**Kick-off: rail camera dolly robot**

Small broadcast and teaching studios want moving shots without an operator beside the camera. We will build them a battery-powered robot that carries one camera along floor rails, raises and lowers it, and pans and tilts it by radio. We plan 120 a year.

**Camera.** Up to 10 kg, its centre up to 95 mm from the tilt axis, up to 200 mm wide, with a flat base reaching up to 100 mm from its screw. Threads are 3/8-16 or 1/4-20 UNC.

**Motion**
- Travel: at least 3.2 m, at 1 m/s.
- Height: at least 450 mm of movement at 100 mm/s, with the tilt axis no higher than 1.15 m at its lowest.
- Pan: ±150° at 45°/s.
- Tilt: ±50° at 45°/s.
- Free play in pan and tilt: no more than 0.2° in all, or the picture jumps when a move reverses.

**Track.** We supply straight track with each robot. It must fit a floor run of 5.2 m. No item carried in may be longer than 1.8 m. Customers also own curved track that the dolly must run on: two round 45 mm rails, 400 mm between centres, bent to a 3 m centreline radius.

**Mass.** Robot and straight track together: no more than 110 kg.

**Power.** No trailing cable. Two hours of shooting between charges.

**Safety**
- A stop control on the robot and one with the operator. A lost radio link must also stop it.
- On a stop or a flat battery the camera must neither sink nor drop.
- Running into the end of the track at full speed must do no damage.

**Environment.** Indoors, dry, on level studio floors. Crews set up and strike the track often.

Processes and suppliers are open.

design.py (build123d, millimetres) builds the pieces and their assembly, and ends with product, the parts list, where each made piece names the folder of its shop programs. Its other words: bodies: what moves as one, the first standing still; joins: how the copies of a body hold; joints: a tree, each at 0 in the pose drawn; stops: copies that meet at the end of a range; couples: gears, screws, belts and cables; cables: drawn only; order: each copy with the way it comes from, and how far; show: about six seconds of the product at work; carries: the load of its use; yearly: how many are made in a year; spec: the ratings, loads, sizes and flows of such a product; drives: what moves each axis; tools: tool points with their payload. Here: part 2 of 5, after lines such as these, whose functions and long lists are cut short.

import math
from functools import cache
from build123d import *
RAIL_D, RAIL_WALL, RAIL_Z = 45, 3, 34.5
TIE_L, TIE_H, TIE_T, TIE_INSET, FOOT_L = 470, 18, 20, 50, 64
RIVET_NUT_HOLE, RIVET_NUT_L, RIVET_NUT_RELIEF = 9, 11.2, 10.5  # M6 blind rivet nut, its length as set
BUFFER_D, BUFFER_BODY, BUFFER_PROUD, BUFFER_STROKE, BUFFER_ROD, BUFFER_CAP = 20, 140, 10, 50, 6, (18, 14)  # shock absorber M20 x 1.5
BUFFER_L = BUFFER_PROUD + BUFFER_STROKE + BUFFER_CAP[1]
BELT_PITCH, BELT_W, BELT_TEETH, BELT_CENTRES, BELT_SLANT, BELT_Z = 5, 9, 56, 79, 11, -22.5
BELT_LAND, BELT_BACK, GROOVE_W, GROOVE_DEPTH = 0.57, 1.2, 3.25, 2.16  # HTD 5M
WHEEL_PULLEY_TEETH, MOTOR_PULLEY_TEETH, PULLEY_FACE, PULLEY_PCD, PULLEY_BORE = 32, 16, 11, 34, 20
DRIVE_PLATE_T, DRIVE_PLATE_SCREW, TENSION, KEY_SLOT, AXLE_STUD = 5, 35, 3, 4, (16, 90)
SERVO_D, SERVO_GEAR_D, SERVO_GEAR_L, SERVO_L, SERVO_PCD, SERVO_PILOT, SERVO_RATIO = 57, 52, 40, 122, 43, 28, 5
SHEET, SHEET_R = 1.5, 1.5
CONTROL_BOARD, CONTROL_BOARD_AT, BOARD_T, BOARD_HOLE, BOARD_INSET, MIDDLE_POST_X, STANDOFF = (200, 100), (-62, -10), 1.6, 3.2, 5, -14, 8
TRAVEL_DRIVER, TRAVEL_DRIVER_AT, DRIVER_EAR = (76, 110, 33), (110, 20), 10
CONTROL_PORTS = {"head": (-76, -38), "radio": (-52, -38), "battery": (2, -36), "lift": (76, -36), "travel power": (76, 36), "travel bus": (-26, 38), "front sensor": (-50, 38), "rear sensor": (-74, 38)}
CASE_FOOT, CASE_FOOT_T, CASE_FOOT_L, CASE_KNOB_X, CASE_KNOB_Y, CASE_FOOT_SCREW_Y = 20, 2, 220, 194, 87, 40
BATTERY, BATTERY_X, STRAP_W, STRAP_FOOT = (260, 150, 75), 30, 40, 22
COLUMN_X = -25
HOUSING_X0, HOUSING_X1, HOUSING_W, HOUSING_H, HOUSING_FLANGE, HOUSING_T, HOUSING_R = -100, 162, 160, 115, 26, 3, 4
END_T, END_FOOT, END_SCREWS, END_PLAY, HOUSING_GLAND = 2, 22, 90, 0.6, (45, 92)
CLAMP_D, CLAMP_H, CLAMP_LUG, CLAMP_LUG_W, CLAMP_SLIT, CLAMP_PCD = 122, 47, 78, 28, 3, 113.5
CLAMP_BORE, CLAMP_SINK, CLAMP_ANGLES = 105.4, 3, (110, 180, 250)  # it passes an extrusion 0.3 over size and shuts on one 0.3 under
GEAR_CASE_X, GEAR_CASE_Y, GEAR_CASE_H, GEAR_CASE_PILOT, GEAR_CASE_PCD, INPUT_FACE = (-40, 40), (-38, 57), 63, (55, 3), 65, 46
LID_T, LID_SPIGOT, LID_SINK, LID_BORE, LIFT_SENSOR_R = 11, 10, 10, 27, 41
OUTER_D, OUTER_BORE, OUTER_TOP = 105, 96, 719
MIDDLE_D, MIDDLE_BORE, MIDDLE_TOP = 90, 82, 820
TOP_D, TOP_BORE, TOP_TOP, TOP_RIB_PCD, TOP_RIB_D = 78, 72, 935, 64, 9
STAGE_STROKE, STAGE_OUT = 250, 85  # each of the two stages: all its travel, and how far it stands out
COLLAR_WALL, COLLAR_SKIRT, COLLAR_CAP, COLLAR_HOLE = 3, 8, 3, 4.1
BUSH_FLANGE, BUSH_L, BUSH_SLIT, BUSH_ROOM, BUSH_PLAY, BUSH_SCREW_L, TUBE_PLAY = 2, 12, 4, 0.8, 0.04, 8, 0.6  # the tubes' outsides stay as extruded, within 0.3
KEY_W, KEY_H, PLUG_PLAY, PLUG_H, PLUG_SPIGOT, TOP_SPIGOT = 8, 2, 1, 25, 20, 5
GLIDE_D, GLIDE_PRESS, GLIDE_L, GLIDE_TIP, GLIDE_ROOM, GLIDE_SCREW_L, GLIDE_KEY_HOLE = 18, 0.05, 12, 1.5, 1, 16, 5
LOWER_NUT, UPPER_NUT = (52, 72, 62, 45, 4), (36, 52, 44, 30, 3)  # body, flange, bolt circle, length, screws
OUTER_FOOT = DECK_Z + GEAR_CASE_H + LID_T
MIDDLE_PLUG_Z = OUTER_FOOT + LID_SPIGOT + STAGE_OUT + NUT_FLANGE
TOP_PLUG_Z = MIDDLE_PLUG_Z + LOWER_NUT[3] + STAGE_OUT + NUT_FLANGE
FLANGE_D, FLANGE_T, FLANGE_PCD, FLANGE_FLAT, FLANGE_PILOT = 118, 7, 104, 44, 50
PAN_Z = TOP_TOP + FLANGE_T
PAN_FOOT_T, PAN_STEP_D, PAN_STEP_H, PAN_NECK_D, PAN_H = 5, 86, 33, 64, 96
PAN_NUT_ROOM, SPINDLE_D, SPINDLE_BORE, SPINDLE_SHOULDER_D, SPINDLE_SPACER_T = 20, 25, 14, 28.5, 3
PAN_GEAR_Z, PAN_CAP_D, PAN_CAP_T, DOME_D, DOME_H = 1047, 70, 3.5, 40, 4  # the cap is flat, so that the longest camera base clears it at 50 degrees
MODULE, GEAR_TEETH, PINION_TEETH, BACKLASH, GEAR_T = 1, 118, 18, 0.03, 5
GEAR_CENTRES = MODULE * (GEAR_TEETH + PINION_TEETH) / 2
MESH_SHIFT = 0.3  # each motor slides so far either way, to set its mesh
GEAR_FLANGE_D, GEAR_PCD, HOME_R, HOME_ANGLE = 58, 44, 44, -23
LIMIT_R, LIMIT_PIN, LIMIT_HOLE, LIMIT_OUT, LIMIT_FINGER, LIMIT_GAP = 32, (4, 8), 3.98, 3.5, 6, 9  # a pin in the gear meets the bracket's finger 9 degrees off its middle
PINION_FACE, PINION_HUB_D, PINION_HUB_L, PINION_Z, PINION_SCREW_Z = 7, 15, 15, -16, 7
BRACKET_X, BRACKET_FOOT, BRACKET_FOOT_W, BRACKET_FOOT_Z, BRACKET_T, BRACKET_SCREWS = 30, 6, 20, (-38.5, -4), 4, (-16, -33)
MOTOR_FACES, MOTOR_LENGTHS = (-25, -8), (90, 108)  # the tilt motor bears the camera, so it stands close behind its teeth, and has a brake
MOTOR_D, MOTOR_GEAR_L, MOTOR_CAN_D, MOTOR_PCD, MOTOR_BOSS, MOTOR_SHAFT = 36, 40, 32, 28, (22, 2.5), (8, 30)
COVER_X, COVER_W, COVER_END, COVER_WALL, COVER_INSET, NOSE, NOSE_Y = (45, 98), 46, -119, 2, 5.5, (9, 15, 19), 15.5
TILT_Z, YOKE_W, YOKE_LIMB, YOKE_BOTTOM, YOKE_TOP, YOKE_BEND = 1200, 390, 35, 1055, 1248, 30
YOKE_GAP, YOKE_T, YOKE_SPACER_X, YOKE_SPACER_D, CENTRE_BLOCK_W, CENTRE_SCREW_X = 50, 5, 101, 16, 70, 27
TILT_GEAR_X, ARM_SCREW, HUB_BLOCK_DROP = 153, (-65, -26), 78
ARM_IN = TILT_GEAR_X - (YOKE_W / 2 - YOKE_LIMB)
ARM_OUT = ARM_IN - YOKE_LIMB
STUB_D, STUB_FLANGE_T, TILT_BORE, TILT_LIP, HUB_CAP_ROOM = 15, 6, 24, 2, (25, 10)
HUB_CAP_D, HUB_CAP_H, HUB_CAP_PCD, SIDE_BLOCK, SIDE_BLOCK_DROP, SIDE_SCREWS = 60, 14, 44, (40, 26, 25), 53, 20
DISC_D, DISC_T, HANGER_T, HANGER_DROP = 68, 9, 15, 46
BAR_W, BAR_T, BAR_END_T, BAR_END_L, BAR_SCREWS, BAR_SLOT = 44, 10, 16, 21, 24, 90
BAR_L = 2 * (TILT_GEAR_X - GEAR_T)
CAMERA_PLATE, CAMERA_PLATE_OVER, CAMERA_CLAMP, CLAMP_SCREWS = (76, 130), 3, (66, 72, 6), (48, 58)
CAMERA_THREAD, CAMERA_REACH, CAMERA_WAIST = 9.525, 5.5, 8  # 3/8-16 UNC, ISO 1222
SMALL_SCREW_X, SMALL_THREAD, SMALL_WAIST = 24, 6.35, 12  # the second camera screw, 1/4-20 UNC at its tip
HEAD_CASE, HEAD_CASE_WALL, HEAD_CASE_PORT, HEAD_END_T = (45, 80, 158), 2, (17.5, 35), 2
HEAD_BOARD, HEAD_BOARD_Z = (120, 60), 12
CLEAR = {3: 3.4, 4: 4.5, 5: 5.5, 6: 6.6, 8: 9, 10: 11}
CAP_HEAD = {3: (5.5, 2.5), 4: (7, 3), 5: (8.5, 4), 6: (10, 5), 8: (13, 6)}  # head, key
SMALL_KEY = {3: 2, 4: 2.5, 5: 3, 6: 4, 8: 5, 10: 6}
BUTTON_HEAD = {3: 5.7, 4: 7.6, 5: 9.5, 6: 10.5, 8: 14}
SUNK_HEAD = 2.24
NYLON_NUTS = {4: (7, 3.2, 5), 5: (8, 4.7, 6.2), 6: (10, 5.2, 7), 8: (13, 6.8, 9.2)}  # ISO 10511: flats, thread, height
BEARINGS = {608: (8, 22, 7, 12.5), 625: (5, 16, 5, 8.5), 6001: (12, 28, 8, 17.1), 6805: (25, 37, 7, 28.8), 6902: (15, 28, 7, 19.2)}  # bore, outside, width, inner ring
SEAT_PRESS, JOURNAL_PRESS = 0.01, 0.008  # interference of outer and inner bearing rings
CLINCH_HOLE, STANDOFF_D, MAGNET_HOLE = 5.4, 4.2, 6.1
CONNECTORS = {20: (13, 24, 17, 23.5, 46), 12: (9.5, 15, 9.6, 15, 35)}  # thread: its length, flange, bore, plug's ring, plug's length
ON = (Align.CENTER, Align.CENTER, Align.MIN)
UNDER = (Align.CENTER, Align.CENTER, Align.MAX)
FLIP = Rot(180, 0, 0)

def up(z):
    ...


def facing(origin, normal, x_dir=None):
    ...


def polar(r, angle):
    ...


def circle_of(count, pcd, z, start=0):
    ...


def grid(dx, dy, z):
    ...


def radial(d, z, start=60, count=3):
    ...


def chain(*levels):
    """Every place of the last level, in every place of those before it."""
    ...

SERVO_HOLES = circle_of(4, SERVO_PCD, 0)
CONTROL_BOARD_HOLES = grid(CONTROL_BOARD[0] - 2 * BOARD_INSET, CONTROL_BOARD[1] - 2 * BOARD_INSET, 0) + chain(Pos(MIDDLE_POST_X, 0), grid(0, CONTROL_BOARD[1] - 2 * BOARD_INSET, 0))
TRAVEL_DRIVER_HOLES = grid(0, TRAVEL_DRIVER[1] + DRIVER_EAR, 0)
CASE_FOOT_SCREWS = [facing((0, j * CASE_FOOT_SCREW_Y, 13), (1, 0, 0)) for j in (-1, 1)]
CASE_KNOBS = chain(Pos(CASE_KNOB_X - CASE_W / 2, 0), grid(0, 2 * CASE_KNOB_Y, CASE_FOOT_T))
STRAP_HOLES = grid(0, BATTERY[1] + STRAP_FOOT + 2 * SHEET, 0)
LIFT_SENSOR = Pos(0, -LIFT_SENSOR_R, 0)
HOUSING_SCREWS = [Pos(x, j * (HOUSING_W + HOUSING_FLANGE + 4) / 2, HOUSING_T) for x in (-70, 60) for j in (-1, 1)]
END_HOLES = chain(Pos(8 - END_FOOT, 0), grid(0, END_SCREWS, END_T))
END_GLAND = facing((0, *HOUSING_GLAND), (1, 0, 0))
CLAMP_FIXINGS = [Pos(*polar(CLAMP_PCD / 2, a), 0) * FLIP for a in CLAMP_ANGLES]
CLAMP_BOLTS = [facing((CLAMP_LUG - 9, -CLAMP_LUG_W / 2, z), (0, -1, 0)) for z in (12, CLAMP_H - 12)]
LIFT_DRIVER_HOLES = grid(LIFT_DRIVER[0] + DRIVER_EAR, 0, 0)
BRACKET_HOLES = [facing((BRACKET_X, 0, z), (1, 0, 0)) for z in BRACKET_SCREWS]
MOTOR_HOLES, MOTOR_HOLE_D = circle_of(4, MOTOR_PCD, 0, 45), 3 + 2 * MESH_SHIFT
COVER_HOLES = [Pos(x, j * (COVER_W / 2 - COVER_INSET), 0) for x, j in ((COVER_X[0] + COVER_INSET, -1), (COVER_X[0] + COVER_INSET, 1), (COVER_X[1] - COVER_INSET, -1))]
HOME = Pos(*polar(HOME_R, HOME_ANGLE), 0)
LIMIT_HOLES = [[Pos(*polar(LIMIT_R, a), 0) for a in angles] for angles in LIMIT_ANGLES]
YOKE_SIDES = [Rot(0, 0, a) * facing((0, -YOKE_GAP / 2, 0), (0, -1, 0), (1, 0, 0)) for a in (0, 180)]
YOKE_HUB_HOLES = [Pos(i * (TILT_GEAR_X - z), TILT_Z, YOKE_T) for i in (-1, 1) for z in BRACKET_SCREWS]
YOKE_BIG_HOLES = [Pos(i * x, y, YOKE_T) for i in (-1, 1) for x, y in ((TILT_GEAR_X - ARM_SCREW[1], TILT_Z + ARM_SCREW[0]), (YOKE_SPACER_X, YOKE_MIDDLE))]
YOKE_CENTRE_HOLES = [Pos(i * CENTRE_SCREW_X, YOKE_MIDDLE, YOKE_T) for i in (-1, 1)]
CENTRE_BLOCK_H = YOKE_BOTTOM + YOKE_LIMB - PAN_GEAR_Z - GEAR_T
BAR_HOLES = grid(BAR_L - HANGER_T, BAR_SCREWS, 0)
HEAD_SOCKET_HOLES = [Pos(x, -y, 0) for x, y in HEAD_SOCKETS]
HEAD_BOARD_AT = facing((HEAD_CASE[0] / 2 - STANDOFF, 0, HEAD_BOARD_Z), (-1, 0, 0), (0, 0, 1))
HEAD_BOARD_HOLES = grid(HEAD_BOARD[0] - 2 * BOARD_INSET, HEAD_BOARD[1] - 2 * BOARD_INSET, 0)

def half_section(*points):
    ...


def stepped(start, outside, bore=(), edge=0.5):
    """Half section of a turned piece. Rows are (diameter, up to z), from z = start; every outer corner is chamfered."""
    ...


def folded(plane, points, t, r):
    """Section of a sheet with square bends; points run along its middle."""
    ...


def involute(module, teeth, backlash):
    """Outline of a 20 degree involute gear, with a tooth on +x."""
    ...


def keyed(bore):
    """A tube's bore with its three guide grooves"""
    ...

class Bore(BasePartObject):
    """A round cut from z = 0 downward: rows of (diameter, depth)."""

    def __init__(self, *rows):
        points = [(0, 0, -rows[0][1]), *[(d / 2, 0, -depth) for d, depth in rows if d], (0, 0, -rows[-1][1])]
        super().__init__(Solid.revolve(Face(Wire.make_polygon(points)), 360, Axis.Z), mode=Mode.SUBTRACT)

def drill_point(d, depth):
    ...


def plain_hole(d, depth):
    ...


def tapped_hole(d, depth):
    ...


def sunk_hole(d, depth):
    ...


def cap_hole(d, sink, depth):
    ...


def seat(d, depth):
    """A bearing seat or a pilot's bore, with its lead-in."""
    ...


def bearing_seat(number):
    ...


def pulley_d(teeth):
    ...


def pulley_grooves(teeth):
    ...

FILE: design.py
@cache
def make_case_foot():
    mid = CASE_FOOT_T / 2
    with BuildPart() as foot:
        extrude(folded(Plane.XZ, [(mid, CASE_FOOT), (mid, mid), (CASE_FOOT, mid)], CASE_FOOT_T, CASE_FOOT_T), CASE_FOOT_L / 2, both=True)
        with Locations(*chain(CASE_FOOT_SCREWS, up(CASE_FOOT_T))):
            plain_hole(CLEAR[4], CASE_FOOT_T)
        with Locations(*CASE_KNOBS):
            plain_hole(CLEAR[6], CASE_FOOT_T)
    return foot.part


@cache
def make_battery_strap():
    side, top, foot = BATTERY[1] / 2 + SHEET + 0.5, SHEET + BATTERY[2] + SHEET / 2, STANDOFF + SHEET / 2
    half = [(side, top), (side, foot), (side + STRAP_FOOT - 4, foot)]
    with BuildPart() as strap:
        extrude(folded(Plane.YZ, [(-y, z) for y, z in half[::-1]] + half, SHEET, SHEET_R), STRAP_W / 2, both=True)
        with Locations(*chain(STRAP_HOLES, up(STANDOFF + SHEET))):
            plain_hole(CLEAR[3], SHEET)
    return strap.part


def bare_board(size, screws):
    with BuildSketch() as outline:
        Rectangle(*size)
        with Locations(*screws):
            Circle(BOARD_HOLE / 2, mode=Mode.SUBTRACT)
    return outline.sketch


@cache
def make_control_board():
    """Controller, two stop relays, converters and RS-485 master"""
    with BuildPart() as board:
        extrude(bare_board(CONTROL_BOARD, CONTROL_BOARD_HOLES), BOARD_T)
        for port, pegs, off in (("battery", 16, -2.3), ("lift", 21.7, -2.3), ("travel power", 12.3, 2.3)):  # pegs of the Mega-Fit headers
            with Locations(*chain(Pos(*CONTROL_PORTS[port]) * Pos(0, off), grid(pegs, 0, BOARD_T))):
                plain_hole(3, BOARD_T)
    return board.part


@cache
def make_head_board():
    """Head controller with the pan and tilt bridges and the brake's output"""
    with BuildPart() as board:
        extrude(bare_board(HEAD_BOARD, HEAD_BOARD_HOLES), BOARD_T)
    return board.part


# ---------------------------------------------------------------- lift


@cache
def make_lift_housing():
    mid = HOUSING_T / 2
    side = HOUSING_W / 2 - mid
    half = [(side, HOUSING_H - mid), (side, mid), (HOUSING_W / 2 + HOUSING_FLANGE, mid)]
    with BuildPart() as housing:
        extrude(folded(Plane.YZ.offset(HOUSING_X0), [(-y, z) for y, z in half[::-1]] + half, HOUSING_T, HOUSING_R), HOUSING_X1 - HOUSING_X0, dir=(1, 0, 0))
        with BuildSketch(Plane.XY.offset(HOUSING_H)), Locations((COLUMN_X, 0)):
            Circle((OUTER_D + 1.5) / 2)
            with Locations(*[Rot(0, 0, a) * Pos(CLAMP_PCD / 2 - CLEAR[4], 0) for a in CLAMP_ANGLES]):
                SlotCenterToCenter(2 * CLEAR[4], CLEAR[4])  # notches for the collar's screws
        extrude(amount=-HOUSING_T, mode=Mode.SUBTRACT)
        with Locations(*HOUSING_SCREWS):
            plain_hole(CLEAR[5], HOUSING_T)
    return housing.part


def housing_end():
    """A plate that closes the housing, with a foot bent inward."""
    width, bend, mid = HOUSING_W - 2 * (HOUSING_T + END_PLAY), 2 * END_T, END_T / 2
    extrude(folded(Plane.XZ, [(-mid, 2 * bend), (-mid, mid), (-END_FOOT, mid)], END_T, END_T), width / 2, both=True)
    with BuildSketch(Plane.YZ) as face:
        with Locations((0, bend)):
            Rectangle(width, HOUSING_H - HOUSING_T - END_PLAY - bend, align=(Align.CENTER, Align.MIN))
        fillet(face.vertices().group_by(Axis.Y)[-1], HOUSING_R)
    extrude(face.sketch, -END_T)
    with Locations(*END_HOLES):
        plain_hole(CLEAR[4], END_T)


@cache
def make_gland_end():
    with BuildPart() as end:
        housing_end()
        with Locations(END_GLAND):
            plain_hole(12.2, END_T)
    return end.part


@cache
def make_vent_end():
    with BuildPart() as end:
        housing_end()
        with BuildSketch(Plane.YZ):
            with Locations((0, HOUSING_H / 2)), GridLocations(14, 0, 7, 1):
                SlotOverall(56, 4, rotation=90)
        extrude(amount=-END_T, mode=Mode.SUBTRACT)
    return end.part


@cache
def make_clamp_collar():
    with BuildPart() as collar:
        with BuildSketch() as outline:
            Circle(CLAMP_D / 2)
            Rectangle(CLAMP_LUG, CLAMP_LUG_W, align=(Align.MIN, Align.CENTER))
            fillet([v for v in outline.vertices() if 0 < v.X < CLAMP_D / 2], 6.5)
        extrude(amount=CLAMP_H)
        with Locations(up(CLAMP_H)):
            seat(CLAMP_BORE, CLAMP_H)
        Box(CLAMP_LUG, CLAMP_SLIT, CLAMP_H, align=(Align.MIN, Align.CENTER, Align.MIN), mode=Mode.SUBTRACT)
        with Locations(*CLAMP_FIXINGS):
            tapped_hole(4, 11)
        with Locations(*CLAMP_BOLTS):
            cap_hole(6, CLAMP_SINK, CLAMP_LUG_W / 2)
            plain_hole(6, CLAMP_LUG_W)  # tapped M6 beyond the slit
    return collar.part


@cache
def make_gear_lid():
    """Sits in the gearbox's pilot, and the outer tube stands on it"""
    top = LID_T + LID_SPIGOT
    with BuildPart() as lid:
        revolve(stepped(0.5 - GEAR_CASE_PILOT[1], [(GEAR_CASE_PILOT[0] - 0.06, 0), (OUTER_D, LID_T), (OUTER_BORE - 0.2, top)], [(LID_BORE, top)]), Axis.Z)
        with Locations(*circle_of(4, GEAR_CASE_PCD, top, 45)):
            cap_hole(6, LID_SINK, top)
        with Locations(*radial(OUTER_BORE - 0.2, LID_T + LID_SPIGOT / 2)):
            tapped_hole(5, 9)
        with Locations(LIFT_SENSOR * up(top)):
            plain_hole(5, top)  # tapped M5 x 0.5 for the home sensor
    return lid.part


OUTER_L, MIDDLE_L, TOP_L = OUTER_TOP - OUTER_FOOT, MIDDLE_TOP - MIDDLE_PLUG_Z - PLUG_H, TOP_TOP - TOP_PLUG_Z - PLUG_H
STAGE_LEFT = STAGE_STROKE - STAGE_OUT
OUTER_KEY_HOLE = radial(OUTER_D, MIDDLE_PLUG_Z + STAGE_LEFT + PLUG_H / 2 - OUTER_FOOT, 120, 1)
MIDDLE_KEY_HOLE = radial(MIDDLE_D, TOP_PLUG_Z + STAGE_LEFT - MIDDLE_PLUG_Z - PLUG_H / 2, 120, 1)


def round_the_mouth(d, mouth):
    """Six set screws, which close the bush on the tube that runs in it."""
    return radial(d, mouth - COLLAR_SKIRT / 2, 30, 6)


def grooved_tube(d, bore, length, key_hole):
    Cylinder(d / 2, length, align=ON)
    extrude(keyed(bore), length, mode=Mode.SUBTRACT)
    with Locations(*round_the_mouth(d, length)):
        plain_hole(4, 6)  # tapped M4
    with Locations(*key_hole):
        plain_hole(GLIDE_KEY_HOLE, 6)  # at full lift a key reaches the rear glide's screw, which takes up the stage's play


@cache
def make_outer_tube():
    with BuildPart() as tube:
        grooved_tube(OUTER_D, OUTER_BORE, OUTER_L, OUTER_KEY_HOLE)
        with Locations(*radial(OUTER_D, LID_SPIGOT / 2)):
            plain_hole(CLEAR[5], 6)
    return tube.part


@cache
def make_middle_tube():
    with BuildPart() as tube:
        grooved_tube(MIDDLE_D, MIDDLE_BORE, MIDDLE_L, MIDDLE_KEY_HOLE)
        with Locations(*radial(MIDDLE_D, PLUG_SPIGOT / 2)):
            plain_hole(CLEAR[4], 6)
    return tube.part


def between_grooves(pcd, z=0):
    return circle_of(3, pcd, z, 60)


@cache
def make_top_tube():
    with BuildPart() as tube:
        with BuildSketch():
            Circle(TOP_D / 2)
            Circle(TOP_BORE / 2, mode=Mode.SUBTRACT)
            with PolarLocations(TOP_RIB_PCD / 2, 3, 60):  # screw ribs
                Circle(TOP_RIB_D / 2)
                Rectangle(TOP_RIB_D / 2 + 0.5, TOP_RIB_D, align=(Align.MIN, Align.CENTER))
        extrude(amount=TOP_L)
        with Locations(*between_grooves(TOP_RIB_PCD, TOP_L), *chain(between_grooves(TOP_RIB_PCD), FLIP)):
            tapped_hole(5, 15)
    return tube.part


GLIDE_POCKET = GLIDE_L + GLIDE_ROOM  # from the glide's tip
GLIDE_SCREW_TIP = GLIDE_POCKET + (GLIDE_D / 2 - 2.4) / math.tan(math.radians(59))  # its flat end stands in the pocket's cone


def glide_tips(bore):
    return [facing((*polar(bore / 2 + GLIDE_TIP, a), PLUG_H / 2), (*polar(1, a), 0), (0, 0, 1)) for a in (0, 120, 240)]


@cache
def make_glide():
    """Tight in its pocket. Its screw jacks it out until both flanks bear in the tube's groove, so the stage can neither turn nor rock"""
    nose = KEY_W / 2 + KEY_H - GLIDE_TIP
    with BuildPart() as glide:
        revolve(stepped(-GLIDE_L, [(GLIDE_D + GLIDE_PRESS, 0)]), Axis.Z)
        with BuildSketch(Plane.YZ):
            Polygon((nose, 0), (-nose, 0), (-nose - GLIDE_L, -GLIDE_L), (nose + GLIDE_L, -GLIDE_L), align=None)
        extrude(amount=GLIDE_D, both=True, mode=Mode.INTERSECT)
        plain_hole(6, GLIDE_L)  # tapped M6
    return glide.part


def guide_plug(tube_bore, nut, spigot_d, spigot_l):
    top = PLUG_H + spigot_l
    revolve(stepped(0, [(tube_bore - PLUG_PLAY, PLUG_H), (spigot_d, top)], [(nut[0] + 0.2, top)]), Axis.Z)
    with Locations(*glide_tips(tube_bore)):
        Bore((GLIDE_D, 0), *drill_point(GLIDE_D, GLIDE_POCKET))
    with Locations(*chain(between_grooves(nut[2]), FLIP)):
        tapped_hole(nut[4], 12)


@cache
def make_middle_plug():
    """Carries the middle tube, its three glides and the lower nut"""
    with BuildPart() as plug:
        guide_plug(OUTER_BORE, LOWER_NUT, MIDDLE_BORE - 0.1, PLUG_SPIGOT)
        with Locations(*radial(MIDDLE_BORE - 0.1, PLUG_H + PLUG_SPIGOT / 2)):
            plain_hole(4, MIDDLE_BORE / 4)  # tapped M4
        with Locations(LIFT_SENSOR * FLIP):
            Bore((MAGNET_HOLE, 0), *drill_point(MAGNET_HOLE, 3))
    return plug.part


@cache
def make_top_plug():
    """Carries the top tube, its three glides and the upper nut"""
    with BuildPart() as plug:
        guide_plug(MIDDLE_BORE, UPPER_NUT, TOP_RIB_PCD - TOP_RIB_D - 0.3, TOP_SPIGOT)
        with Locations(*between_grooves(TOP_RIB_PCD, PLUG_H)):
            plain_hole(CLEAR[5], PLUG_H)
    return plug.part


def mouth_bush(d, bore, runner):
    """Slit, so that it opens for a tube that is over size and closes on one that is under or worn."""
    revolve(stepped(-BUSH_L, [(bore - BUSH_ROOM, 0), (d - 0.4, BUSH_FLANGE)], [(runner + BUSH_PLAY, BUSH_FLANGE)], 0.4), Axis.Z)
    Box(d, BUSH_SLIT, 2 * BUSH_L, align=(Align.MIN, Align.CENTER, Align.CENTER), mode=Mode.SUBTRACT)


def mouth_collar(d, runner):
    """The ends of the bush's set screws stand in its holes and keep it on."""
    top = BUSH_FLANGE + COLLAR_CAP
    revolve(stepped(-COLLAR_SKIRT, [(d + 2 * COLLAR_WALL, top)], [(d + TUBE_PLAY, BUSH_FLANGE), (runner + 1.5, top)]), Axis.Z)
    with Locations(*round_the_mouth(d + 2 * COLLAR_WALL, 0)):
        plain_hole(COLLAR_HOLE, 2 * COLLAR_WALL)


@cache
def make_outer_bush():
    """Guides and wipes the middle tube"""
    with BuildPart() as bush:
        mouth_bush(OUTER_D, OUTER_BORE, MIDDLE_D)
    return bush.part


@cache
def make_middle_bush():
    """Guides and wipes the top tube"""
    with BuildPart() as bush:
        mouth_bush(MIDDLE_D, MIDDLE_BORE, TOP_D)
    return bush.part


@cache
def make_outer_collar():
    with BuildPart() as collar:
        mouth_collar(OUTER_D, MIDDLE_D)
    return collar.part


@cache
def make_middle_collar():
    with BuildPart() as collar:
        mouth_collar(MIDDLE_D, TOP_D)
    return collar.part


def flange_holes(thickness):
    """Four M6 on a 104 circle, and the flat that clears the pan motor."""
    with Locations(*circle_of(4, FLANGE_PCD, thickness, 45)):
        plain_hole(CLEAR[6], thickness)
    with Locations((-FLANGE_FLAT, 0, 0)):
        Box(FLANGE_D, FLANGE_D, thickness, align=(Align.MAX, Align.CENTER, Align.MIN), mode=Mode.SUBTRACT)


@cache
def make_top_flange():
    with BuildPart() as flange:
        revolve(stepped(-3, [(TOP_RIB_PCD - TOP_RIB_D - 0.3, 0), (FLANGE_D, FLANGE_T), (FLANGE_PILOT - 0.1, FLANGE_T + 3)]), Axis.Z)
        flange_holes(FLANGE_T)
        with Locations(*between_grooves(TOP_RIB_PCD, FLANGE_T)):
            sunk_hole(5, FLANGE_T)
    return flange.part


# ---------------------------------------------------------------- pan unit and head drives


BRACKET_FLAT_Z = PAN_GEAR_Z - PAN_Z + BRACKET_SCREWS[1] - 8


@cache
def make_pan_housing():
    outside, width = bearing_seat(6805)
    with BuildPart() as housing:
        revolve(stepped(0, [(FLANGE_D, PAN_FOOT_T), (PAN_STEP_D, PAN_STEP_H), (PAN_NECK_D, PAN_H)], [(FLANGE_PILOT, PAN_NUT_ROOM), (outside, PAN_NUT_ROOM + width), (33, PAN_H - width), (outside, PAN_H)]), Axis.Z)
        flange_holes(PAN_FOOT_T)
        with Locations((-BRACKET_X, 0, BRACKET_FLAT_Z)):
            Box(10, PAN_NECK_D, PAN_H, align=(Align.MAX, Align.CENTER, Align.MIN), mode=Mode.SUBTRACT)
        with Locations(*chain(up(PAN_GEAR_Z - PAN_Z) * Rot(0, 0, 180), BRACKET_HOLES)):
            tapped_hole(4, 7)
    return housing.part


SPINDLE_SHOULDER = PAN_Z + PAN_H - PAN_GEAR_Z
SPINDLE_NUT = PAN_Z + PAN_NUT_ROOM - SPINDLE_SPACER_T - PAN_GEAR_Z
SPINDLE_THREAD, SPINDLE_PITCH, SPINDLE_RELIEF, SPINDLE_RELIEF_D = 11, 1.5, 3, 22.6


@cache
def make_pan_spindle():
    """Hollow, with M25 x 1.5 for the preload nut"""
    relief, top = SPINDLE_NUT + 1, GEAR_T + 8
    rows = [(SPINDLE_D, relief - SPINDLE_RELIEF), (SPINDLE_RELIEF_D, relief), (SPINDLE_D + JOURNAL_PRESS, SPINDLE_SHOULDER), (SPINDLE_SHOULDER_D, SPINDLE_SHOULDER + 2), (GEAR_FLANGE_D, 0), (SPINDLE_D - 0.03, top)]
    with BuildPart() as spindle:
        revolve(stepped(SPINDLE_NUT - SPINDLE_THREAD, rows, [(SPINDLE_BORE, top)]), Axis.Z)
        with Locations(*circle_of(4, GEAR_PCD, 0, 45)):
            plain_hole(5, -SPINDLE_SHOULDER - 2)  # tapped M5
    return spindle.part


@cache
def make_spindle_spacer():
    """Brings the nut's pull onto the lower bearing's inner ring alone"""
    with BuildPart() as spacer:
        revolve(stepped(0, [(SPINDLE_SHOULDER_D, SPINDLE_SPACER_T)], [(SPINDLE_D + 0.1, SPINDLE_SPACER_T)], 0.2), Axis.Z)
    return spacer.part


def gear_bolt_holes(top, depth):
    with Locations(*circle_of(4, GEAR_PCD, top, 45)):
        plain_hole(CLEAR[5], depth)


@cache
def make_head_gear():
    with BuildPart() as gear:
        extrude(involute(MODULE, GEAR_TEETH, BACKLASH), GEAR_T)
        with Locations(FLIP):
            seat(SPINDLE_D, GEAR_T)
        gear_bolt_holes(GEAR_T, GEAR_T)
        with Locations(HOME * FLIP):
            plain_hole(MAGNET_HOLE, 3)
        with Locations(*chain(LIMIT_HOLES[0] + LIMIT_HOLES[1], FLIP)):
            plain_hole(LIMIT_HOLE, GEAR_T)  # one for the pan's limit pin, two for the tilt's
    return gear.part


@cache
def make_pinion():
    top = PINION_HUB_L + PINION_FACE
    with BuildPart() as pinion:
        revolve(stepped(0, [(PINION_HUB_D, PINION_HUB_L + 1)]), Axis.Z)
        extrude(up(PINION_HUB_L) * involute(MODULE, PINION_TEETH, BACKLASH), PINION_FACE)
        with Locations(FLIP, up(top)):
            seat(MOTOR_SHAFT[0], top)
        with Locations(*radial(PINION_HUB_D, PINION_SCREW_Z, 0, 1)):
            plain_hole(4, PINION_HUB_D / 2)  # tapped M4
    return pinion.part


def head_bracket(face):
    """A plate for the motor on a foot; the finger on the foot stops the gear's limit pin."""
    low, high = BRACKET_FOOT_Z
    outward = (Align.MIN, Align.CENTER, Align.MIN)
    with BuildSketch(Plane.XY.offset(face)) as plate, Locations((BRACKET_X, 0)):
        Rectangle(COVER_X[1] - BRACKET_X, COVER_W, align=(Align.MIN, Align.CENTER))
        fillet(plate.vertices(), 5)
    extrude(plate.sketch, BRACKET_T)
    with Locations((BRACKET_X, 0, low)):
        Box(BRACKET_FOOT, BRACKET_FOOT_W, high - low, align=outward)
        Box(BRACKET_FOOT, LIMIT_FINGER, -0.5 - low, align=outward)
    with Locations(*chain(BRACKET_HOLES, up(BRACKET_FOOT))):
        plain_hole(CLEAR[4], BRACKET_FOOT)
    with BuildSketch(Plane.XY.offset(face)) as pilot, Locations((GEAR_CENTRES, 0)):
        SlotCenterToCenter(2 * MESH_SHIFT, MOTOR_BOSS[0] + 0.1)
    extrude(pilot.sketch, BRACKET_T, mode=Mode.SUBTRACT)
    with Locations(up(face + BRACKET_T)):
        with Locations(HOME):
            plain_hole(5, BRACKET_T)  # tapped M5 x 0.5 for the home sensor
        with Locations(*chain(Pos(GEAR_CENTRES, 0), MOTOR_HOLES)):
            plain_hole(MOTOR_HOLE_D, BRACKET_T)  # the outer two screws fix the mesh; the inner two are tightened with the gear slid off
        with Locations(*COVER_HOLES):
            plain_hole(CLEAR[3], BRACKET_T)


@cache
def make_motor_bracket():
    with BuildPart() as bracket:
        head_bracket(MOTOR_FACES[0])
    return bracket.part


@cache
def make_tilt_bracket():
    with BuildPart() as bracket:
        head_bracket(MOTOR_FACES[1])
    return bracket.part


NOSE_Z, HOME_LEAD = 1 - NOSE[2] / 2, (-14, -47)


def head_cover(face):
    """The lead runs down the corner behind the nose."""
    back, front = COVER_X
    with BuildSketch(Plane.XY.offset(face)) as outside, Locations(((back + front) / 2, 0)):
        RectangleRounded(front - back, COVER_W, 5)
    extrude(outside.sketch, COVER_END - face)
    fillet(edges().group_by(Axis.Z)[0], 2.5)
    with Locations((front + NOSE[0], NOSE_Y, face)):
        Box(NOSE[0] + 6, NOSE[1], NOSE[2], align=(Align.MAX, Align.CENTER, Align.MAX))
    with BuildSketch(Plane.XY.offset(face)) as inside, Locations(((back + front) / 2, 0)):
        RectangleRounded(front - back - 2 * COVER_WALL, COVER_W - 2 * COVER_WALL, 3)
    extrude(inside.sketch, COVER_END + COVER_WALL - face, mode=Mode.SUBTRACT)
    with Locations((front + NOSE[0] - COVER_WALL, NOSE_Y, face)):
        Box(NOSE[0] + 6, NOSE[1] - 2 * COVER_WALL, NOSE[2] - COVER_WALL, align=(Align.MAX, Align.CENTER, Align.MAX), mode=Mode.SUBTRACT)
    with Locations(*chain(COVER_HOLES, up(face))):
        Cylinder(4.5, 14, align=UNDER)
        plain_hole(2.3, 11)
    with Locations(facing((front + NOSE[0], NOSE_Y, face + NOSE_Z), (1, 0, 0)), facing((back, *HOME_LEAD), (-1, 0, 0))):
        plain_hole(5, COVER_WALL)


@cache
def make_motor_cover():
    with BuildPart() as cover:
        head_cover(MOTOR_FACES[0])
    return cover.part


@cache
def make_tilt_cover():
    with BuildPart() as cover:
        head_cover(MOTOR_FACES[1])
    return cover.part


# ---------------------------------------------------------------- yoke and cradle


@cache
def make_centre_block():
    with BuildPart() as block:
        Box(CENTRE_BLOCK_W, YOKE_GAP, CENTRE_BLOCK_H, align=ON)
        with Locations(FLIP):
            seat(SPINDLE_D, 9)
        with Locations(*circle_of(4, GEAR_PCD, CENTRE_BLOCK_H, 45)):
            cap_hole(5, 5.5, CENTRE_BLOCK_H)
        with Locations(up(CENTRE_BLOCK_H)):
            tapped_hole(5, 10)
        with Locations(*chain(up(-PAN_GEAR_Z - GEAR_T), YOKE_SIDES, YOKE_CENTRE_HOLES, up(-YOKE_T))):
            tapped_hole(5, 9)
    return block.part


def domed_disc(d, thickness):
    """A disc with a low crown."""
    revolve(half_section((0, 0), (d / 2 - 0.5, 0), (d / 2, 0.5), (d / 2, thickness - 1), (d / 2 - 1, thickness), (DOME_D / 2 + DOME_H, thickness), (DOME_D / 2 - 2, thickness + DOME_H), (0, thickness + DOME_H)), Axis.Z)


@cache
def make_pan_cap():
    with BuildPart() as cap:
        revolve(stepped(0, [(PAN_CAP_D, PAN_CAP_T)]), Axis.Z)
        with Locations(up(PAN_CAP_T)):
            sunk_hole(5, PAN_CAP_T)
    return cap.part


@cache
def make_yoke_plate():
    with BuildPart() as plate:
        with BuildSketch() as outline:
            with Locations((0, YOKE_BOTTOM)):
                Rectangle(YOKE_W, YOKE_TOP - YOKE_BOTTOM, align=(Align.CENTER, Align.MIN))
            fillet(outline.vertices().group_by(Axis.Y)[0], YOKE_BEND + YOKE_LIMB)
            with Locations((0, YOKE_BOTTOM + YOKE_LIMB)):
                RectangleRounded(YOKE_W - 2 * YOKE_LIMB, YOKE_W, YOKE_BEND, align=(Align.CENTER, Align.MIN), mode=Mode.SUBTRACT)
        extrude(amount=YOKE_T)
        with Locations(*YOKE_HUB_HOLES):
            plain_hole(CLEAR[4], YOKE_T)
        with Locations(*YOKE_BIG_HOLES):
            plain_hole(CLEAR[6], YOKE_T)
        with Locations(*YOKE_CENTRE_HOLES):
            sunk_hole(5, YOKE_T)
    return plate.part


@cache
def make_yoke_spacer():
    with BuildPart() as spacer:
        revolve(stepped(0, [(YOKE_SPACER_D, YOKE_GAP)]), Axis.Z)
        with Locations(up(YOKE_GAP), FLIP):
            tapped_hole(6, 13)
    return spacer.part


@cache
def make_hub_block():
    with BuildPart() as block:
        with Locations((0, -HUB_BLOCK_DROP, ARM_OUT)):
            Box(YOKE_GAP, HUB_BLOCK_DROP + YOKE_TOP - TILT_Z, YOKE_LIMB, align=(Align.CENTER, Align.MIN, Align.MIN))
        with Locations(up(ARM_OUT) * FLIP):
            seat(bearing_seat(6902)[0], YOKE_LIMB - TILT_LIP)
            plain_hole(TILT_BORE, YOKE_LIMB)
        with Locations(*chain(circle_of(3, HUB_CAP_PCD, ARM_OUT, 90), FLIP)):
            tapped_hole(3, 8)
        with Locations(*chain(Pos(0, -SIDE_BLOCK_DROP, ARM_OUT), grid(SIDE_SCREWS, 0, 0), FLIP)):
            tapped_hole(5, 12)
        for i in (-1, 1):
            with Locations(*[facing((i * YOKE_GAP / 2, 0, z), (i, 0, 0)) for z in BRACKET_SCREWS]):
                tapped_hole(4, 7)
            with Locations(facing((i * YOKE_GAP / 2, *ARM_SCREW), (i, 0, 0))):
                tapped_hole(6, 13)
    return block.part


def between_tilt_bearings(outside, bore):
    width = BEARINGS[6902][2]
    top = ARM_IN - TILT_LIP - width
    revolve(stepped(ARM_OUT + width, [(outside, top)], [(bore, top)], 0.3), Axis.Z)


@cache
def make_tilt_sleeve():
    """Between the outer rings, which the hub cap holds against the block's lip"""
    with BuildPart() as sleeve:
        between_tilt_bearings(BEARINGS[6902][1] - 0.2, TILT_BORE)
    return sleeve.part


@cache
def make_stub_sleeve():
    """Carries the stub screw's pull from one inner ring to the other"""
    with BuildPart() as sleeve:
        between_tilt_bearings(STUB_D + 4, STUB_D + 0.5)
    return sleeve.part


@cache
def make_tilt_stub():
    foot = ARM_OUT + 0.2
    with BuildPart() as stub:
        revolve(stepped(foot, [(STUB_D + JOURNAL_PRESS, ARM_IN - TILT_LIP), (19, -STUB_FLANGE_T), (GEAR_FLANGE_D, 0), (SPINDLE_D - 0.03, GEAR_T + HANGER_T - 2)]), Axis.Z)
        with Locations(up(foot) * FLIP):
            tapped_hole(6, 13)
        with Locations(*circle_of(4, GEAR_PCD, 0, 45)):
            plain_hole(5, STUB_FLANGE_T)  # tapped M5
    return stub.part


@cache
def make_hub_cap():
    with BuildPart() as cap:
        revolve(half_section((0, 0), (HUB_CAP_D / 2 - 0.5, 0), (HUB_CAP_D / 2, 0.5), (HUB_CAP_D / 2, HUB_CAP_H - 3), (HUB_CAP_D / 2 - 3, HUB_CAP_H), (0, HUB_CAP_H)), Axis.Z)
        with Locations(FLIP):
            plain_hole(*HUB_CAP_ROOM)
        with Locations(*circle_of(3, HUB_CAP_PCD, HUB_CAP_H, -90)):
            cap_hole(3, 4, HUB_CAP_H)
    return cap.part


@cache
def make_idler_disc():
    """Takes the gear's place on the right."""
    with BuildPart() as disc:
        Cylinder(DISC_D / 2, GEAR_T, align=ON)
        with Locations(FLIP):
            seat(SPINDLE_D, GEAR_T)
        gear_bolt_holes(GEAR_T, GEAR_T)
    return disc.part


@cache
def make_hanger():
    with BuildPart() as hanger:
        with BuildSketch() as outline:
            Circle(DISC_D / 2)
            Rectangle(BAR_W, HANGER_DROP, align=(Align.CENTER, Align.MAX))
            fillet([v for v in outline.vertices() if -HANGER_DROP + 1 < v.Y < -1], 8)
        extrude(amount=HANGER_T)
        with Locations(FLIP):
            seat(SPINDLE_D, HANGER_T)
        gear_bolt_holes(HANGER_T, HANGER_T)
        with Locations(*[facing((i * BAR_SCREWS / 2, -HANGER_DROP, HANGER_T / 2), (0, -1, 0)) for i in (-1, 1)]):
            tapped_hole(5, 11)
    return hanger.part


@cache
def make_hub_disc():
    with BuildPart() as disc:
        domed_disc(DISC_D, DISC_T)
        with Locations(*circle_of(4, GEAR_PCD, DISC_T + DOME_H, 45)):
            cap_hole(5, DOME_H, DISC_T + DOME_H)
    return disc.part


@cache
def make_cradle_bar():
    with BuildPart() as bar:
        Box(BAR_L, BAR_W, BAR_T, align=UNDER)
        with Locations(*grid(BAR_L - BAR_END_L, 0, 0)):
            Box(BAR_END_L, BAR_W, BAR_END_T, align=UNDER)
        with BuildSketch():
            SlotOverall(BAR_SLOT, 11)
        extrude(amount=-BAR_T, mode=Mode.SUBTRACT)
        with Locations(*chain(BAR_HOLES, up(-BAR_END_T) * FLIP)):
            cap_hole(5, 5.5, BAR_END_T)
    return bar.part


@cache
def make_camera_plate():
    """Rides on the bar and is clamped where the camera is centred."""
    low = 0.3 - BAR_T
    with BuildPart() as plate:
        with BuildSketch(Plane.XY.offset(low)):
            RectangleRounded(*CAMERA_PLATE, 8)
            with Locations((0, 0), (SMALL_SCREW_X, 0)):
                Circle(10 / 2, mode=Mode.SUBTRACT)
            with GridLocations(0, CAMERA_PLATE[1] - 34, 1, 2):
                SlotOverall(20, 7, rotation=90, mode=Mode.SUBTRACT)  # for 1/4-20 camera screws
        extrude(amount=CAMERA_PLATE_OVER - low)
        Box(CAMERA_PLATE[0], BAR_W + 0.2, BAR_T, align=UNDER, mode=Mode.SUBTRACT)
        with Locations(*grid(*CLAMP_SCREWS, CAMERA_PLATE_OVER)):
            plain_hole(4, CAMERA_PLATE_OVER - low)  # tapped M4
    return plate.part


@cache
def make_camera_clamp():
    with BuildPart() as clamp:
        with BuildSketch():
            RectangleRounded(*CAMERA_CLAMP[:2], 5)
        extrude(amount=CAMERA_CLAMP[2])
        with Locations(up(CAMERA_CLAMP[2])):
            with Locations((0, 0, 0), (SMALL_SCREW_X, 0, 0)):
                plain_hole(CAMERA_THREAD, CAMERA_CLAMP[2])  # tapped, to keep the two camera screws
            with GridLocations(*CLAMP_SCREWS, 2, 2):
                sunk_hole(4, CAMERA_CLAMP[2])
    return clamp.part


@cache
def make_side_block():
    with BuildPart() as block:
        with BuildSketch():
            RectangleRounded(*SIDE_BLOCK[:2], 3)
        extrude(amount=SIDE_BLOCK[2])
        with Locations(*grid(SIDE_SCREWS, 0, SIDE_BLOCK[2])):
            plain_hole(CLEAR[5], SIDE_BLOCK[2])
    return block.part


def head_case_half():
    """An extruded, ribbed channel with a screw boss in each corner."""
    w, l, h = HEAD_CASE
    bosses = [(HEAD_CASE_PORT[0], j * HEAD_CASE_PORT[1]) for j in (-1, 1)]
    with BuildSketch() as section:
        RectangleRounded(w, l, 3)
        Rectangle(w - 2 * HEAD_CASE_WALL, l - 2 * HEAD_CASE_WALL, mode=Mode.SUBTRACT)
        with Locations(*[(x + 0.25, y + math.copysign(0.25, y)) for x, y in bosses]):
            RectangleRounded(7, 7, 1)
        with Locations(*[(x, j * l / 2) for x in (4, 9, 14) for j in (-1, 1)]):
            Rectangle(1.5, 1, mode=Mode.SUBTRACT)
        Rectangle(w, l, align=(Align.MAX, Align.CENTER), mode=Mode.SUBTRACT)
    extrude(section.sketch, h / 2, both=True)
    with Locations(*chain([up(h / 2), up(-h / 2) * FLIP], [Pos(x, y) for x, y in bosses])):
        tapped_hole(3, 8)


HEAD_CASE_FIXINGS = [facing((HEAD_CASE[0] / 2, j * SIDE_SCREWS / 2, 0), (1, 0, 0)) for j in (-1, 1)]


@cache
def make_head_case_back():
    with BuildPart() as half:
        head_case_half()
        with Locations(*HEAD_CASE_FIXINGS):
            plain_hole(CLEAR[5], HEAD_CASE_WALL)
        with Locations(*chain(HEAD_BOARD_AT, HEAD_BOARD_HOLES, up(-STANDOFF) * FLIP)):
            plain_hole(STANDOFF_D, HEAD_CASE_WALL)
    return half.part


@cache
def make_head_case_front():
    with BuildPart() as half:
        head_case_half()
    return half.part


def head_case_end():
    with BuildSketch() as outline:
        RectangleRounded(*HEAD_CASE[:2], 3)
        with GridLocations(2 * HEAD_CASE_PORT[0], 2 * HEAD_CASE_PORT[1], 2, 2):
            Circle(CLEAR[3] / 2, mode=Mode.SUBTRACT)
    return outline.sketch


@cache
def make_head_case_top():
    with BuildPart() as end:
        extrude(head_case_end(), HEAD_END_T)
    return end.part


@cache
def make_socket_plate():
    with BuildPart() as end:
        extrude(head_case_end(), HEAD_END_T)
        with Locations(*chain(HEAD_SOCKET_HOLES, up(HEAD_END_T))):
            plain_hole(12.2, HEAD_END_T)  # GX12 and M12
    return end.part

# ---------------------------------------------------------------- bought parts

# Screws and set screws in the bogies, drives, column and head are set with medium threadlocker
SCREWS = {
    "Rail screw": ("ISO10642", 6, 25),
    "Turnbuckle screw": ("ISO7380", 6, 16),
    "End stop screw": ("ISO4762", 6, 20),
    "Brace screw": ("ISO4762", 6, 35),
    "Axle bolt": ("ISO4762", 8, 65),
    "Bogie plate screw": ("ISO7380", 6, 16),
    "Swivel screw": ("ISO4762", 6, 12),
    "Post screw": ("ISO10642", 10, 30),
    "Drive plate screw": ("ISO7380", 6, 12),
    "Travel motor screw": ("ISO7380", 4, 10),
    "Belt guard screw": ("ISO7380", 4, 30),
    "Wheel pulley screw": ("ISO7380", 4, 25),
    "Tensioner screw": ("ISO7380", 5, 30),
    "Motor pulley set screw": ("ISO4026", 4, 5),
    "Sensor block screw": ("ISO10642", 5, 20),
    "Corner arm screw": ("ISO10642", 6, 25),
    "Control box screw": ("ISO4762", 4, 8),
    "Hatch screw": ("ISO7380", 4, 8),
    "Control board screw": ("ISO7380", 3, 6),
    "Travel driver screw": ("ISO7380", 4, 6),
    "Radio screw": ("ISO7380", 4, 10),
    "Lid screw": ("ISO7380", 4, 8),
    "Case foot screw": ("ISO7380", 4, 8),
    "Handle screw": ("ISO7380", 4, 10),
    "Strap screw": ("ISO7380", 3, 8),
    "Housing screw": ("ISO7380", 5, 12),
    "Housing end screw": ("ISO7380", 4, 10),
    "Lift driver screw": ("ISO7380", 4, 10),
    "Clamp collar screw": ("ISO4762", 4, 12),
    "Clamp bolt": ("ISO4762", 6, 25),
    "Gear case screw": ("ISO4762", 6, 20),
    "Gear lid screw": ("ISO4762", 6, 20),
    "Lift motor screw": ("ISO4762", 4, 12),
    "Lead screw bolt": ("ISO4762", 6, 16),
    "Outer tube screw": ("ISO7380", 5, 12),
    "Middle tube screw": ("ISO7380", 4, 12),
    "Lower nut screw": ("ISO10642", LOWER_NUT[4], 16),
    "Upper nut screw": ("ISO10642", UPPER_NUT[4], 16),
    "Top plug screw": ("ISO4762", 5, 35),
    "Glide screw": ("ISO4026", 6, GLIDE_SCREW_L),
    "Collar set screw": ("ISO4026", 4, BUSH_SCREW_L),
    "Top flange screw": ("ISO10642", 5, 20),
    "Head bolt": ("ISO4762", 6, 20),
    "Pan gear screw": ("ISO4762", 5, 45),
    "Pan cap screw": ("ISO10642", 5, 12),
    "Pan bracket screw": ("ISO4762", 4, 12),
    "Tilt bracket screw": ("ISO4762", 4, 16),
    "Head motor screw": ("ISO7380", 3, 10),
    "Pinion set screw": ("ISO4026", 4, 4),
    "Cover screw": ("TAPPING", 2.9, 13),
    "Hub block screw": ("ISO7380", 4, 10),
    "Yoke screw": ("ISO7380", 6, 16),
    "Centre block screw": ("ISO10642", 5, 12),
    "Stub screw": ("ISO7380", 6, 12),
    "Hub cap screw": ("ISO4762", 3, 16),
    "Hub disc screw": ("ISO4762", 5, 35),
    "Cradle screw": ("ISO4762", 5, 20),
    "Camera clamp screw": ("ISO10642", 4, 16),
    "Side block screw": ("ISO7380", 5, 35),
    "Head case screw": ("ISO7380", 3, 8),
    "Head board screw": ("ISO7380", 3, 6),
}
BRIGHT_SCREWS = ("Post screw", "Corner arm screw", "Sensor block screw", "Bogie plate screw", "Axle bolt", "Lid screw", "Handle screw", "Housing screw", "Clamp bolt", "Collar set screw", "Head bolt", "Hub block screw", "Tilt bracket screw", "Yoke screw")


@cache
def make_screw(standard, d, length):
    """Its origin is where the head bears; the shank points to -z."""
    r = d / 2
    if standard == "ISO4762":
        head, key = CAP_HEAD[d]
        rim, top = [(r, 0), (head / 2, 0), (head / 2, 0.9 * d), (0.45 * head, d)], d
    elif standard == "ISO10642":
        rim, top, key = [(r, r - SUNK_HEAD * r), (SUNK_HEAD * r, 0)], 0, SMALL_KEY[d]
    elif standard == "ISO4026":
        rim, top, key = [(r, 0)], 0, r
    elif standard == "TAPPING":
        head, key, top = 1.9 * d, 2, 0.83 * d
        rim = [(r, 0), (head / 2, 0), (head / 2, 0.58 * top), (head / 3, top)]
    else:
        head, key, top = BUTTON_HEAD[d], SMALL_KEY[d], 0.55 * d
        rim = [(r, 0), (head / 2, 0), (head / 2, 0.15 * top), (0.45 * head, 0.45 * top), (0.35 * head, 0.8 * top), (0.25 * head, top)]
    with BuildPart() as screw:
        revolve(half_section((0, -length), (0.8 * r, -length), (r, 0.2 * r - length), *rim, (0, top)), Axis.Z)
        with BuildSketch(Plane.XY.offset(top)):
            RegularPolygon(key / 2, 6, major_radius=False)
        extrude(amount=-0.45 * d, mode=Mode.SUBTRACT)
    return screw.part


def screw(name):
    return make_screw(*SCREWS[name])


@cache
def make_nut(d, flats, height):
    with BuildPart() as nut:
        with BuildSketch():
            RegularPolygon(flats / 2, 6, major_radius=False)
            Circle(d / 2, mode=Mode.SUBTRACT)
        extrude(amount=height)
    return nut.part


@cache
def make_nylon_nut(d):
    flats, metal, height = NYLON_NUTS[d]
    with BuildPart() as nut:
        add(make_nut(d, flats, metal))
        revolve(half_section((d / 2, metal), (0.47 * flats, metal), (0.4 * flats, height), (d / 2, height)), Axis.Z)
    return nut.part


@cache
def make_ring(bore, outside, height):
    """A washer, spacer, standoff or magnet, standing on z = 0."""
    with BuildPart() as ring:
        Cylinder(outside / 2, height, align=ON)
        if bore:
            Cylinder(bore / 2, height, align=ON, mode=Mode.SUBTRACT)
    return ring.part


def make_inner_ring(number):
    bore, _, width, inner = BEARINGS[number]
    return make_round(0, ((inner, width),), ((bore, width),), 0.2)


@cache
def make_outer_ring(number):
    """With its balls and recessed seals."""
    _, outside, width, inner = BEARINGS[number]
    r, rim, seal = outside / 2, outside / 2 - 1.5, inner / 2 + 0.02
    with BuildPart() as ring:
        revolve(half_section((seal, 0.3), (rim, 0.3), (rim, 0), (r - 0.2, 0), (r, 0.2), (r, width - 0.2), (r - 0.2, width), (rim, width), (rim, width - 0.3), (seal, width - 0.3)), Axis.Z)
    return ring.part


@cache
def make_round(start, outside, bore=(), edge=0):
    """A bought part that is round; rows as for stepped."""
    with BuildPart() as part:
        revolve(stepped(start, outside, bore, edge), Axis.Z)
    return part.part


def make_clinch_nut():
    return make_round(-0.9, ((CLINCH_HOLE, 0), (7.9, 2)), ((4, 2),))


def make_rail_plug():
    return make_round(-14, ((RAIL_D - 2 * RAIL_WALL + 0.6, 0), (RAIL_D, 5)), ((RAIL_D - 10, 2), (0, 5)))


def make_buffer():
    """It takes the loaded dolly's 31 J from 1 m/s over its stroke, with less than 1 kN."""
    return make_round(BUFFER_PROUD - BUFFER_BODY, ((BUFFER_D, BUFFER_PROUD),), ((0, 0), (BUFFER_ROD + 0.04, BUFFER_PROUD)), 0.5)


def make_buffer_rod():
    return make_round(0, ((BUFFER_ROD, BUFFER_PROUD + BUFFER_STROKE), (BUFFER_CAP[0], BUFFER_L)), edge=1)


def make_axle_stud():
    return make_round(-AXLE_STUD[0], ((8, AXLE_STUD[1]),), edge=0.6)


def make_rivet_nut():
    """The collar that it folds behind the wall is left off"""
    return make_round(-RIVET_NUT_L, ((RIVET_NUT_HOLE, 0), (9.9, 0.6)), ((6, 6.5 - RIVET_NUT_L), (7.2, 0.6)))


@cache
def make_turnbuckle():
    with BuildPart() as turnbuckle:
        with Locations(*grid(0, 2 * TIE_INSET, 0)):
            Cylinder(8, 5, align=ON)
        with Locations(up(2.5)):
            Cylinder(2, 2 * TIE_INSET - 12, rotation=(90, 0, 0))
            Box(16, 56, 9)
            Box(9, 42, 9, mode=Mode.SUBTRACT)
        with Locations(*grid(0, 2 * TIE_INSET, 5)):
            plain_hole(CLEAR[6], 5)
    return turnbuckle.part


@cache
def make_motor_shaft(d, flat, start, end, flat_length):
    """A shaft with its flat toward +x."""
    with BuildPart() as shaft:
        revolve(stepped(start, [(d, end)], edge=0.4), Axis.Z)
        with Locations((flat - d / 2, 0, end)):
            Box(d, d, flat_length, align=(Align.MIN, Align.CENTER, Align.MAX), mode=Mode.SUBTRACT)
    return shaft.part


SHAFT_INSIDE = 10


@cache
def make_travel_motor():
    with BuildPart() as motor:
        revolve(stepped(-SERVO_L, [(46, 14 - SERVO_L), (SERVO_D, -SERVO_GEAR_L), (SERVO_GEAR_D, 0), (SERVO_PILOT, 2)], [(0, -SHAFT_INSIDE), (8.04, 2)], 1), Axis.Z)
        with Locations(*SERVO_HOLES):
            plain_hole(4, 8)
    return motor.part


MOTOR_PULLEY_HUB, MOTOR_PULLEY_FLANGE = 8, 1.5
MOTOR_PULLEY_TOP = BELT_Z + PULLEY_FACE / 2 + MOTOR_PULLEY_FLANGE + MOTOR_PULLEY_HUB


@cache
def make_motor_pulley():
    low, high = BELT_Z - PULLEY_FACE / 2, BELT_Z + PULLEY_FACE / 2
    with BuildPart() as pulley:
        revolve(stepped(low - MOTOR_PULLEY_FLANGE, [(28, low), (pulley_d(MOTOR_PULLEY_TEETH), high), (28, high + MOTOR_PULLEY_FLANGE), (17, MOTOR_PULLEY_TOP)], [(8, MOTOR_PULLEY_TOP)], 0.3), Axis.Z)
        extrude(pulley_grooves(MOTOR_PULLEY_TEETH), PULLEY_FACE, mode=Mode.SUBTRACT)
        with Locations(*radial(17, MOTOR_PULLEY_TOP - MOTOR_PULLEY_HUB / 2, 0, 1)):
            plain_hole(4, 17 / 2)
    return pulley.part


@cache
def make_belt(teeth, centres, far_pulley_teeth):
    r1, r2 = (n * BELT_PITCH / 2 / math.pi for n in (WHEEL_PULLEY_TEETH, far_pulley_teeth))
    lean = math.asin((r1 - r2) / centres)
    wrap, run = r1 * (math.pi / 2 + lean), centres * math.cos(lean)
    half = wrap + run + r2 * (math.pi / 2 - lean)

    def point(s, h):
        """s along the pitch line from the wheel pulley's far side, h outside it."""
        side, s = math.copysign(1, s), abs(s)
        if s < wrap:
            return -(r1 + h) * math.cos(s / r1), side * (r1 + h) * math.sin(s / r1)
        if s < wrap + run:
            return (r1 + h) * math.sin(lean) + (s - wrap) * math.cos(lean), side * ((r1 + h) * math.cos(lean) - (s - wrap) * math.sin(lean))
        return centres + (r2 + h) * math.cos((half - s) / r2), side * (r2 + h) * math.sin((half - s) / r2)

    tooth = [(-1.6, 0), (-1.3, 1.2), (-0.5, 1.9), (0.5, 1.9), (1.3, 1.2), (1.6, 0)]
    inside = [point(2 * half * k / teeth + u, -BELT_LAND - depth) for k in range(-teeth // 2, teeth // 2) for u, depth in tooth]
    with BuildPart() as belt:
        with BuildSketch(Plane.XY.offset(BELT_Z)):
            with BuildLine():
                ThreePointArc(*[point(s, BELT_BACK) for s in (-wrap, 0, wrap)])
                ThreePointArc(*[point(s, BELT_BACK) for s in (wrap + run, half, -wrap - run)])
                for side in (-1, 1):
                    Line(point(side * wrap, BELT_BACK), point(side * (wrap + run), BELT_BACK))
            make_face()
            Polygon(*inside[::-1], align=None, mode=Mode.SUBTRACT)
        extrude(amount=BELT_W / 2, both=True)
    return belt.part


@cache
def make_driver(size, ears, hole):
    """A servo driver: a finned case on a base plate with two ears."""
    (w, l, h), along_x = size, size[0] > size[1]
    with BuildPart() as driver:
        Box(w + 2 * DRIVER_EAR * along_x, l + 2 * DRIVER_EAR * (not along_x), ears, align=ON)
        Box(w, l, h, align=ON)
        with Locations(up(h)), GridLocations(7, 0, 7, 1):
            Box(4, l, 4, align=UNDER, mode=Mode.SUBTRACT)
        with Locations(*chain(LIFT_DRIVER_HOLES if along_x else TRAVEL_DRIVER_HOLES, up(ears))):
            plain_hole(hole, ears)
    return driver.part


@cache
def make_socket(size, pins=0, pin_d=0, circle=0):
    """A keyed panel socket with its pins; z = 0 is the panel's back."""
    front, flange, bore, _, _ = CONNECTORS[size]
    with BuildPart() as socket:
        revolve(stepped(-8, [(size - 1, -2), (flange, 0), (size, front)], [(0, 1), (bore, front)], 0.3), Axis.Z)
        with Locations((0, bore / 2, 1)):
            Box(2.2, 1.2, front, align=ON, mode=Mode.SUBTRACT)
        if pins:
            with Locations(*circle_of(pins, circle, 1, 90 + 180 / pins)):
                Cylinder(pin_d / 2, front - 4, align=ON)
    return socket.part


@cache
def make_plug(size, pins, pin_d, circle):
    """A cable plug with its key, ring and clamp, in its socket's coordinates."""
    front, _, bore, ring, length = CONNECTORS[size]
    with BuildPart() as plug:
        revolve(stepped(5, [(ring, front + 4), (ring - 3, length - 12), (ring - 6, length - 7), (ring - 2, length)], [(size, front), (0, length)], 0.3), Axis.Z)
        with Locations(up(front)):
            Cylinder(bore / 2 - 0.15, front - 1.5, align=UNDER)
            with Locations((0, bore / 2 - 0.2)):
                Box(2, 1.2, front - 1.5, align=UNDER)
        with Locations(*circle_of(pins, circle, 1, 90 + 180 / pins)):
            Cylinder(pin_d / 2 + 0.1, front - 3, align=ON, mode=Mode.SUBTRACT)
    return plug.part


def make_gland(size):
    return make_round(-8, ((size, 0), (size + 5, 3.5), (size, 6), (size + 4.5, size + 5), (size, size + 9)), ((size / 2, size + 9),))


STOP_THREAD, STOP_THREAD_L, STOP_COLLAR, STOP_HEAD, STOP_RISE, STOP_NUT, STOP_DEEP, STOP_BLOCK = 22, 13, (29.5, 11), (40, 19), 39, (29, 6, 2), 47, (9.7, 38)


@cache
def make_stop_body():
    with BuildPart() as body:
        Cylinder(STOP_COLLAR[0] / 2, STOP_COLLAR[1], align=ON)
        fillet(body.edges().group_by(Axis.Z)[-1], 1.2)
        Cylinder(STOP_THREAD / 2, STOP_THREAD_L, align=UNDER)
        with Locations(up(STOP_COLLAR[1])):
            Cylinder(0.41 * STOP_THREAD + 0.15, 12, mode=Mode.SUBTRACT)
    return body.part


@cache
def make_stop_button():
    d, height = STOP_HEAD
    with BuildPart() as button:
        with Locations(up(STOP_RISE)):
            Cylinder(d / 2, height, align=UNDER)
        fillet(button.edges().group_by(Axis.Z)[-1], height / 2)
        fillet(button.edges().group_by(Axis.Z)[0], 1.5)
        with Locations(up(STOP_COLLAR[1] - 0.8)):
            Cylinder(0.41 * STOP_THREAD, STOP_RISE - STOP_COLLAR[1] - 2, align=ON)
        with BuildSketch(Plane.XY.offset(STOP_RISE)):  # arrows show the way to release it
            for angle in (0, 120, 240):
                SlotArc(CenterArc((0, 0), 0.19 * d, angle, 60), 0.035 * d)
                with Locations(Pos(*polar(0.19 * d, angle)) * Rot(0, 0, angle + 30)):
                    RegularPolygon(0.07 * d, 3)
        extrude(amount=-0.7, mode=Mode.SUBTRACT)
    return button.part


@cache
def make_stop_nut():
    d, height, panel = STOP_NUT
    with BuildPart() as nut:
        with Locations(up(-panel)):
            Cylinder(d / 2, height, align=UNDER)
            with PolarLocations(d / 2, 12):
                Cylinder(0.05 * d, height, align=UNDER, mode=Mode.SUBTRACT)
            Cylinder(STOP_THREAD / 2, height, align=UNDER, mode=Mode.SUBTRACT)
    return nut.part


@cache
def make_stop_contacts():
    with BuildPart() as block:
        with Locations(up(-STOP_THREAD_L)):
            Box(STOP_COLLAR[0], STOP_COLLAR[0], 6, align=UNDER)
        fillet(block.edges().filter_by(Axis.Z), 2)
        with Locations(up(-STOP_DEEP)):
            Box(*STOP_BLOCK, STOP_DEEP - STOP_THREAD_L - 6, align=ON)
        with Locations(*grid(0, STOP_BLOCK[1], 8 - STOP_DEEP)):
            Box(4.5, 12, 4.5, mode=Mode.SUBTRACT)  # the wire goes in at the block's end
        with Locations(*grid(0, STOP_BLOCK[1] - 10, -STOP_DEEP)):
            Cylinder(3.25, 6, mode=Mode.SUBTRACT)
        with Locations(*grid(0, STOP_BLOCK[1] - 10, 1 - STOP_DEEP)):
            Cylinder(2.75, 2.4, align=ON)
            Box(5.5, 1, 1.6, mode=Mode.SUBTRACT)
    return block.part


TIE_BUNDLE, TIE_STRAP, TIE_HEAD = 4, (1, 2.5), (5, 4.7, 3.6)


@cache
def make_cable_tie():
    """Round a lead that runs along y."""
    r, (t, width) = TIE_BUNDLE / 2, TIE_STRAP
    with BuildPart() as tie:
        with Locations((-r - t / 2, 0, -r - TIE_HEAD[2] / 2)):
            Box(*TIE_HEAD)
            fillet(tie.edges().filter_by(Axis.Z), 1)
            fillet(tie.faces().sort_by(Axis.Z)[0].edges(), t / 3)
            Box(2 * t, width + 0.6, TIE_HEAD[2], mode=Mode.SUBTRACT)
            Box(t, width, TIE_HEAD[2])
        with BuildSketch(Plane.XZ):
            Circle(r + t)
            Rectangle(r + t, r + t, align=Align.MAX)
            Circle(r, mode=Mode.SUBTRACT)
            Rectangle(r, r, align=Align.MAX, mode=Mode.SUBTRACT)
        extrude(amount=width / 2, both=True)
    return tie.part


def make_main_switch():
    return make_round(-32, ((26, -SHEET), (12, 9), (4, 24)))


def make_fuse_holder():
    return make_round(-40, ((11, -10), (12, 0), (16, 4), (13, 12)))
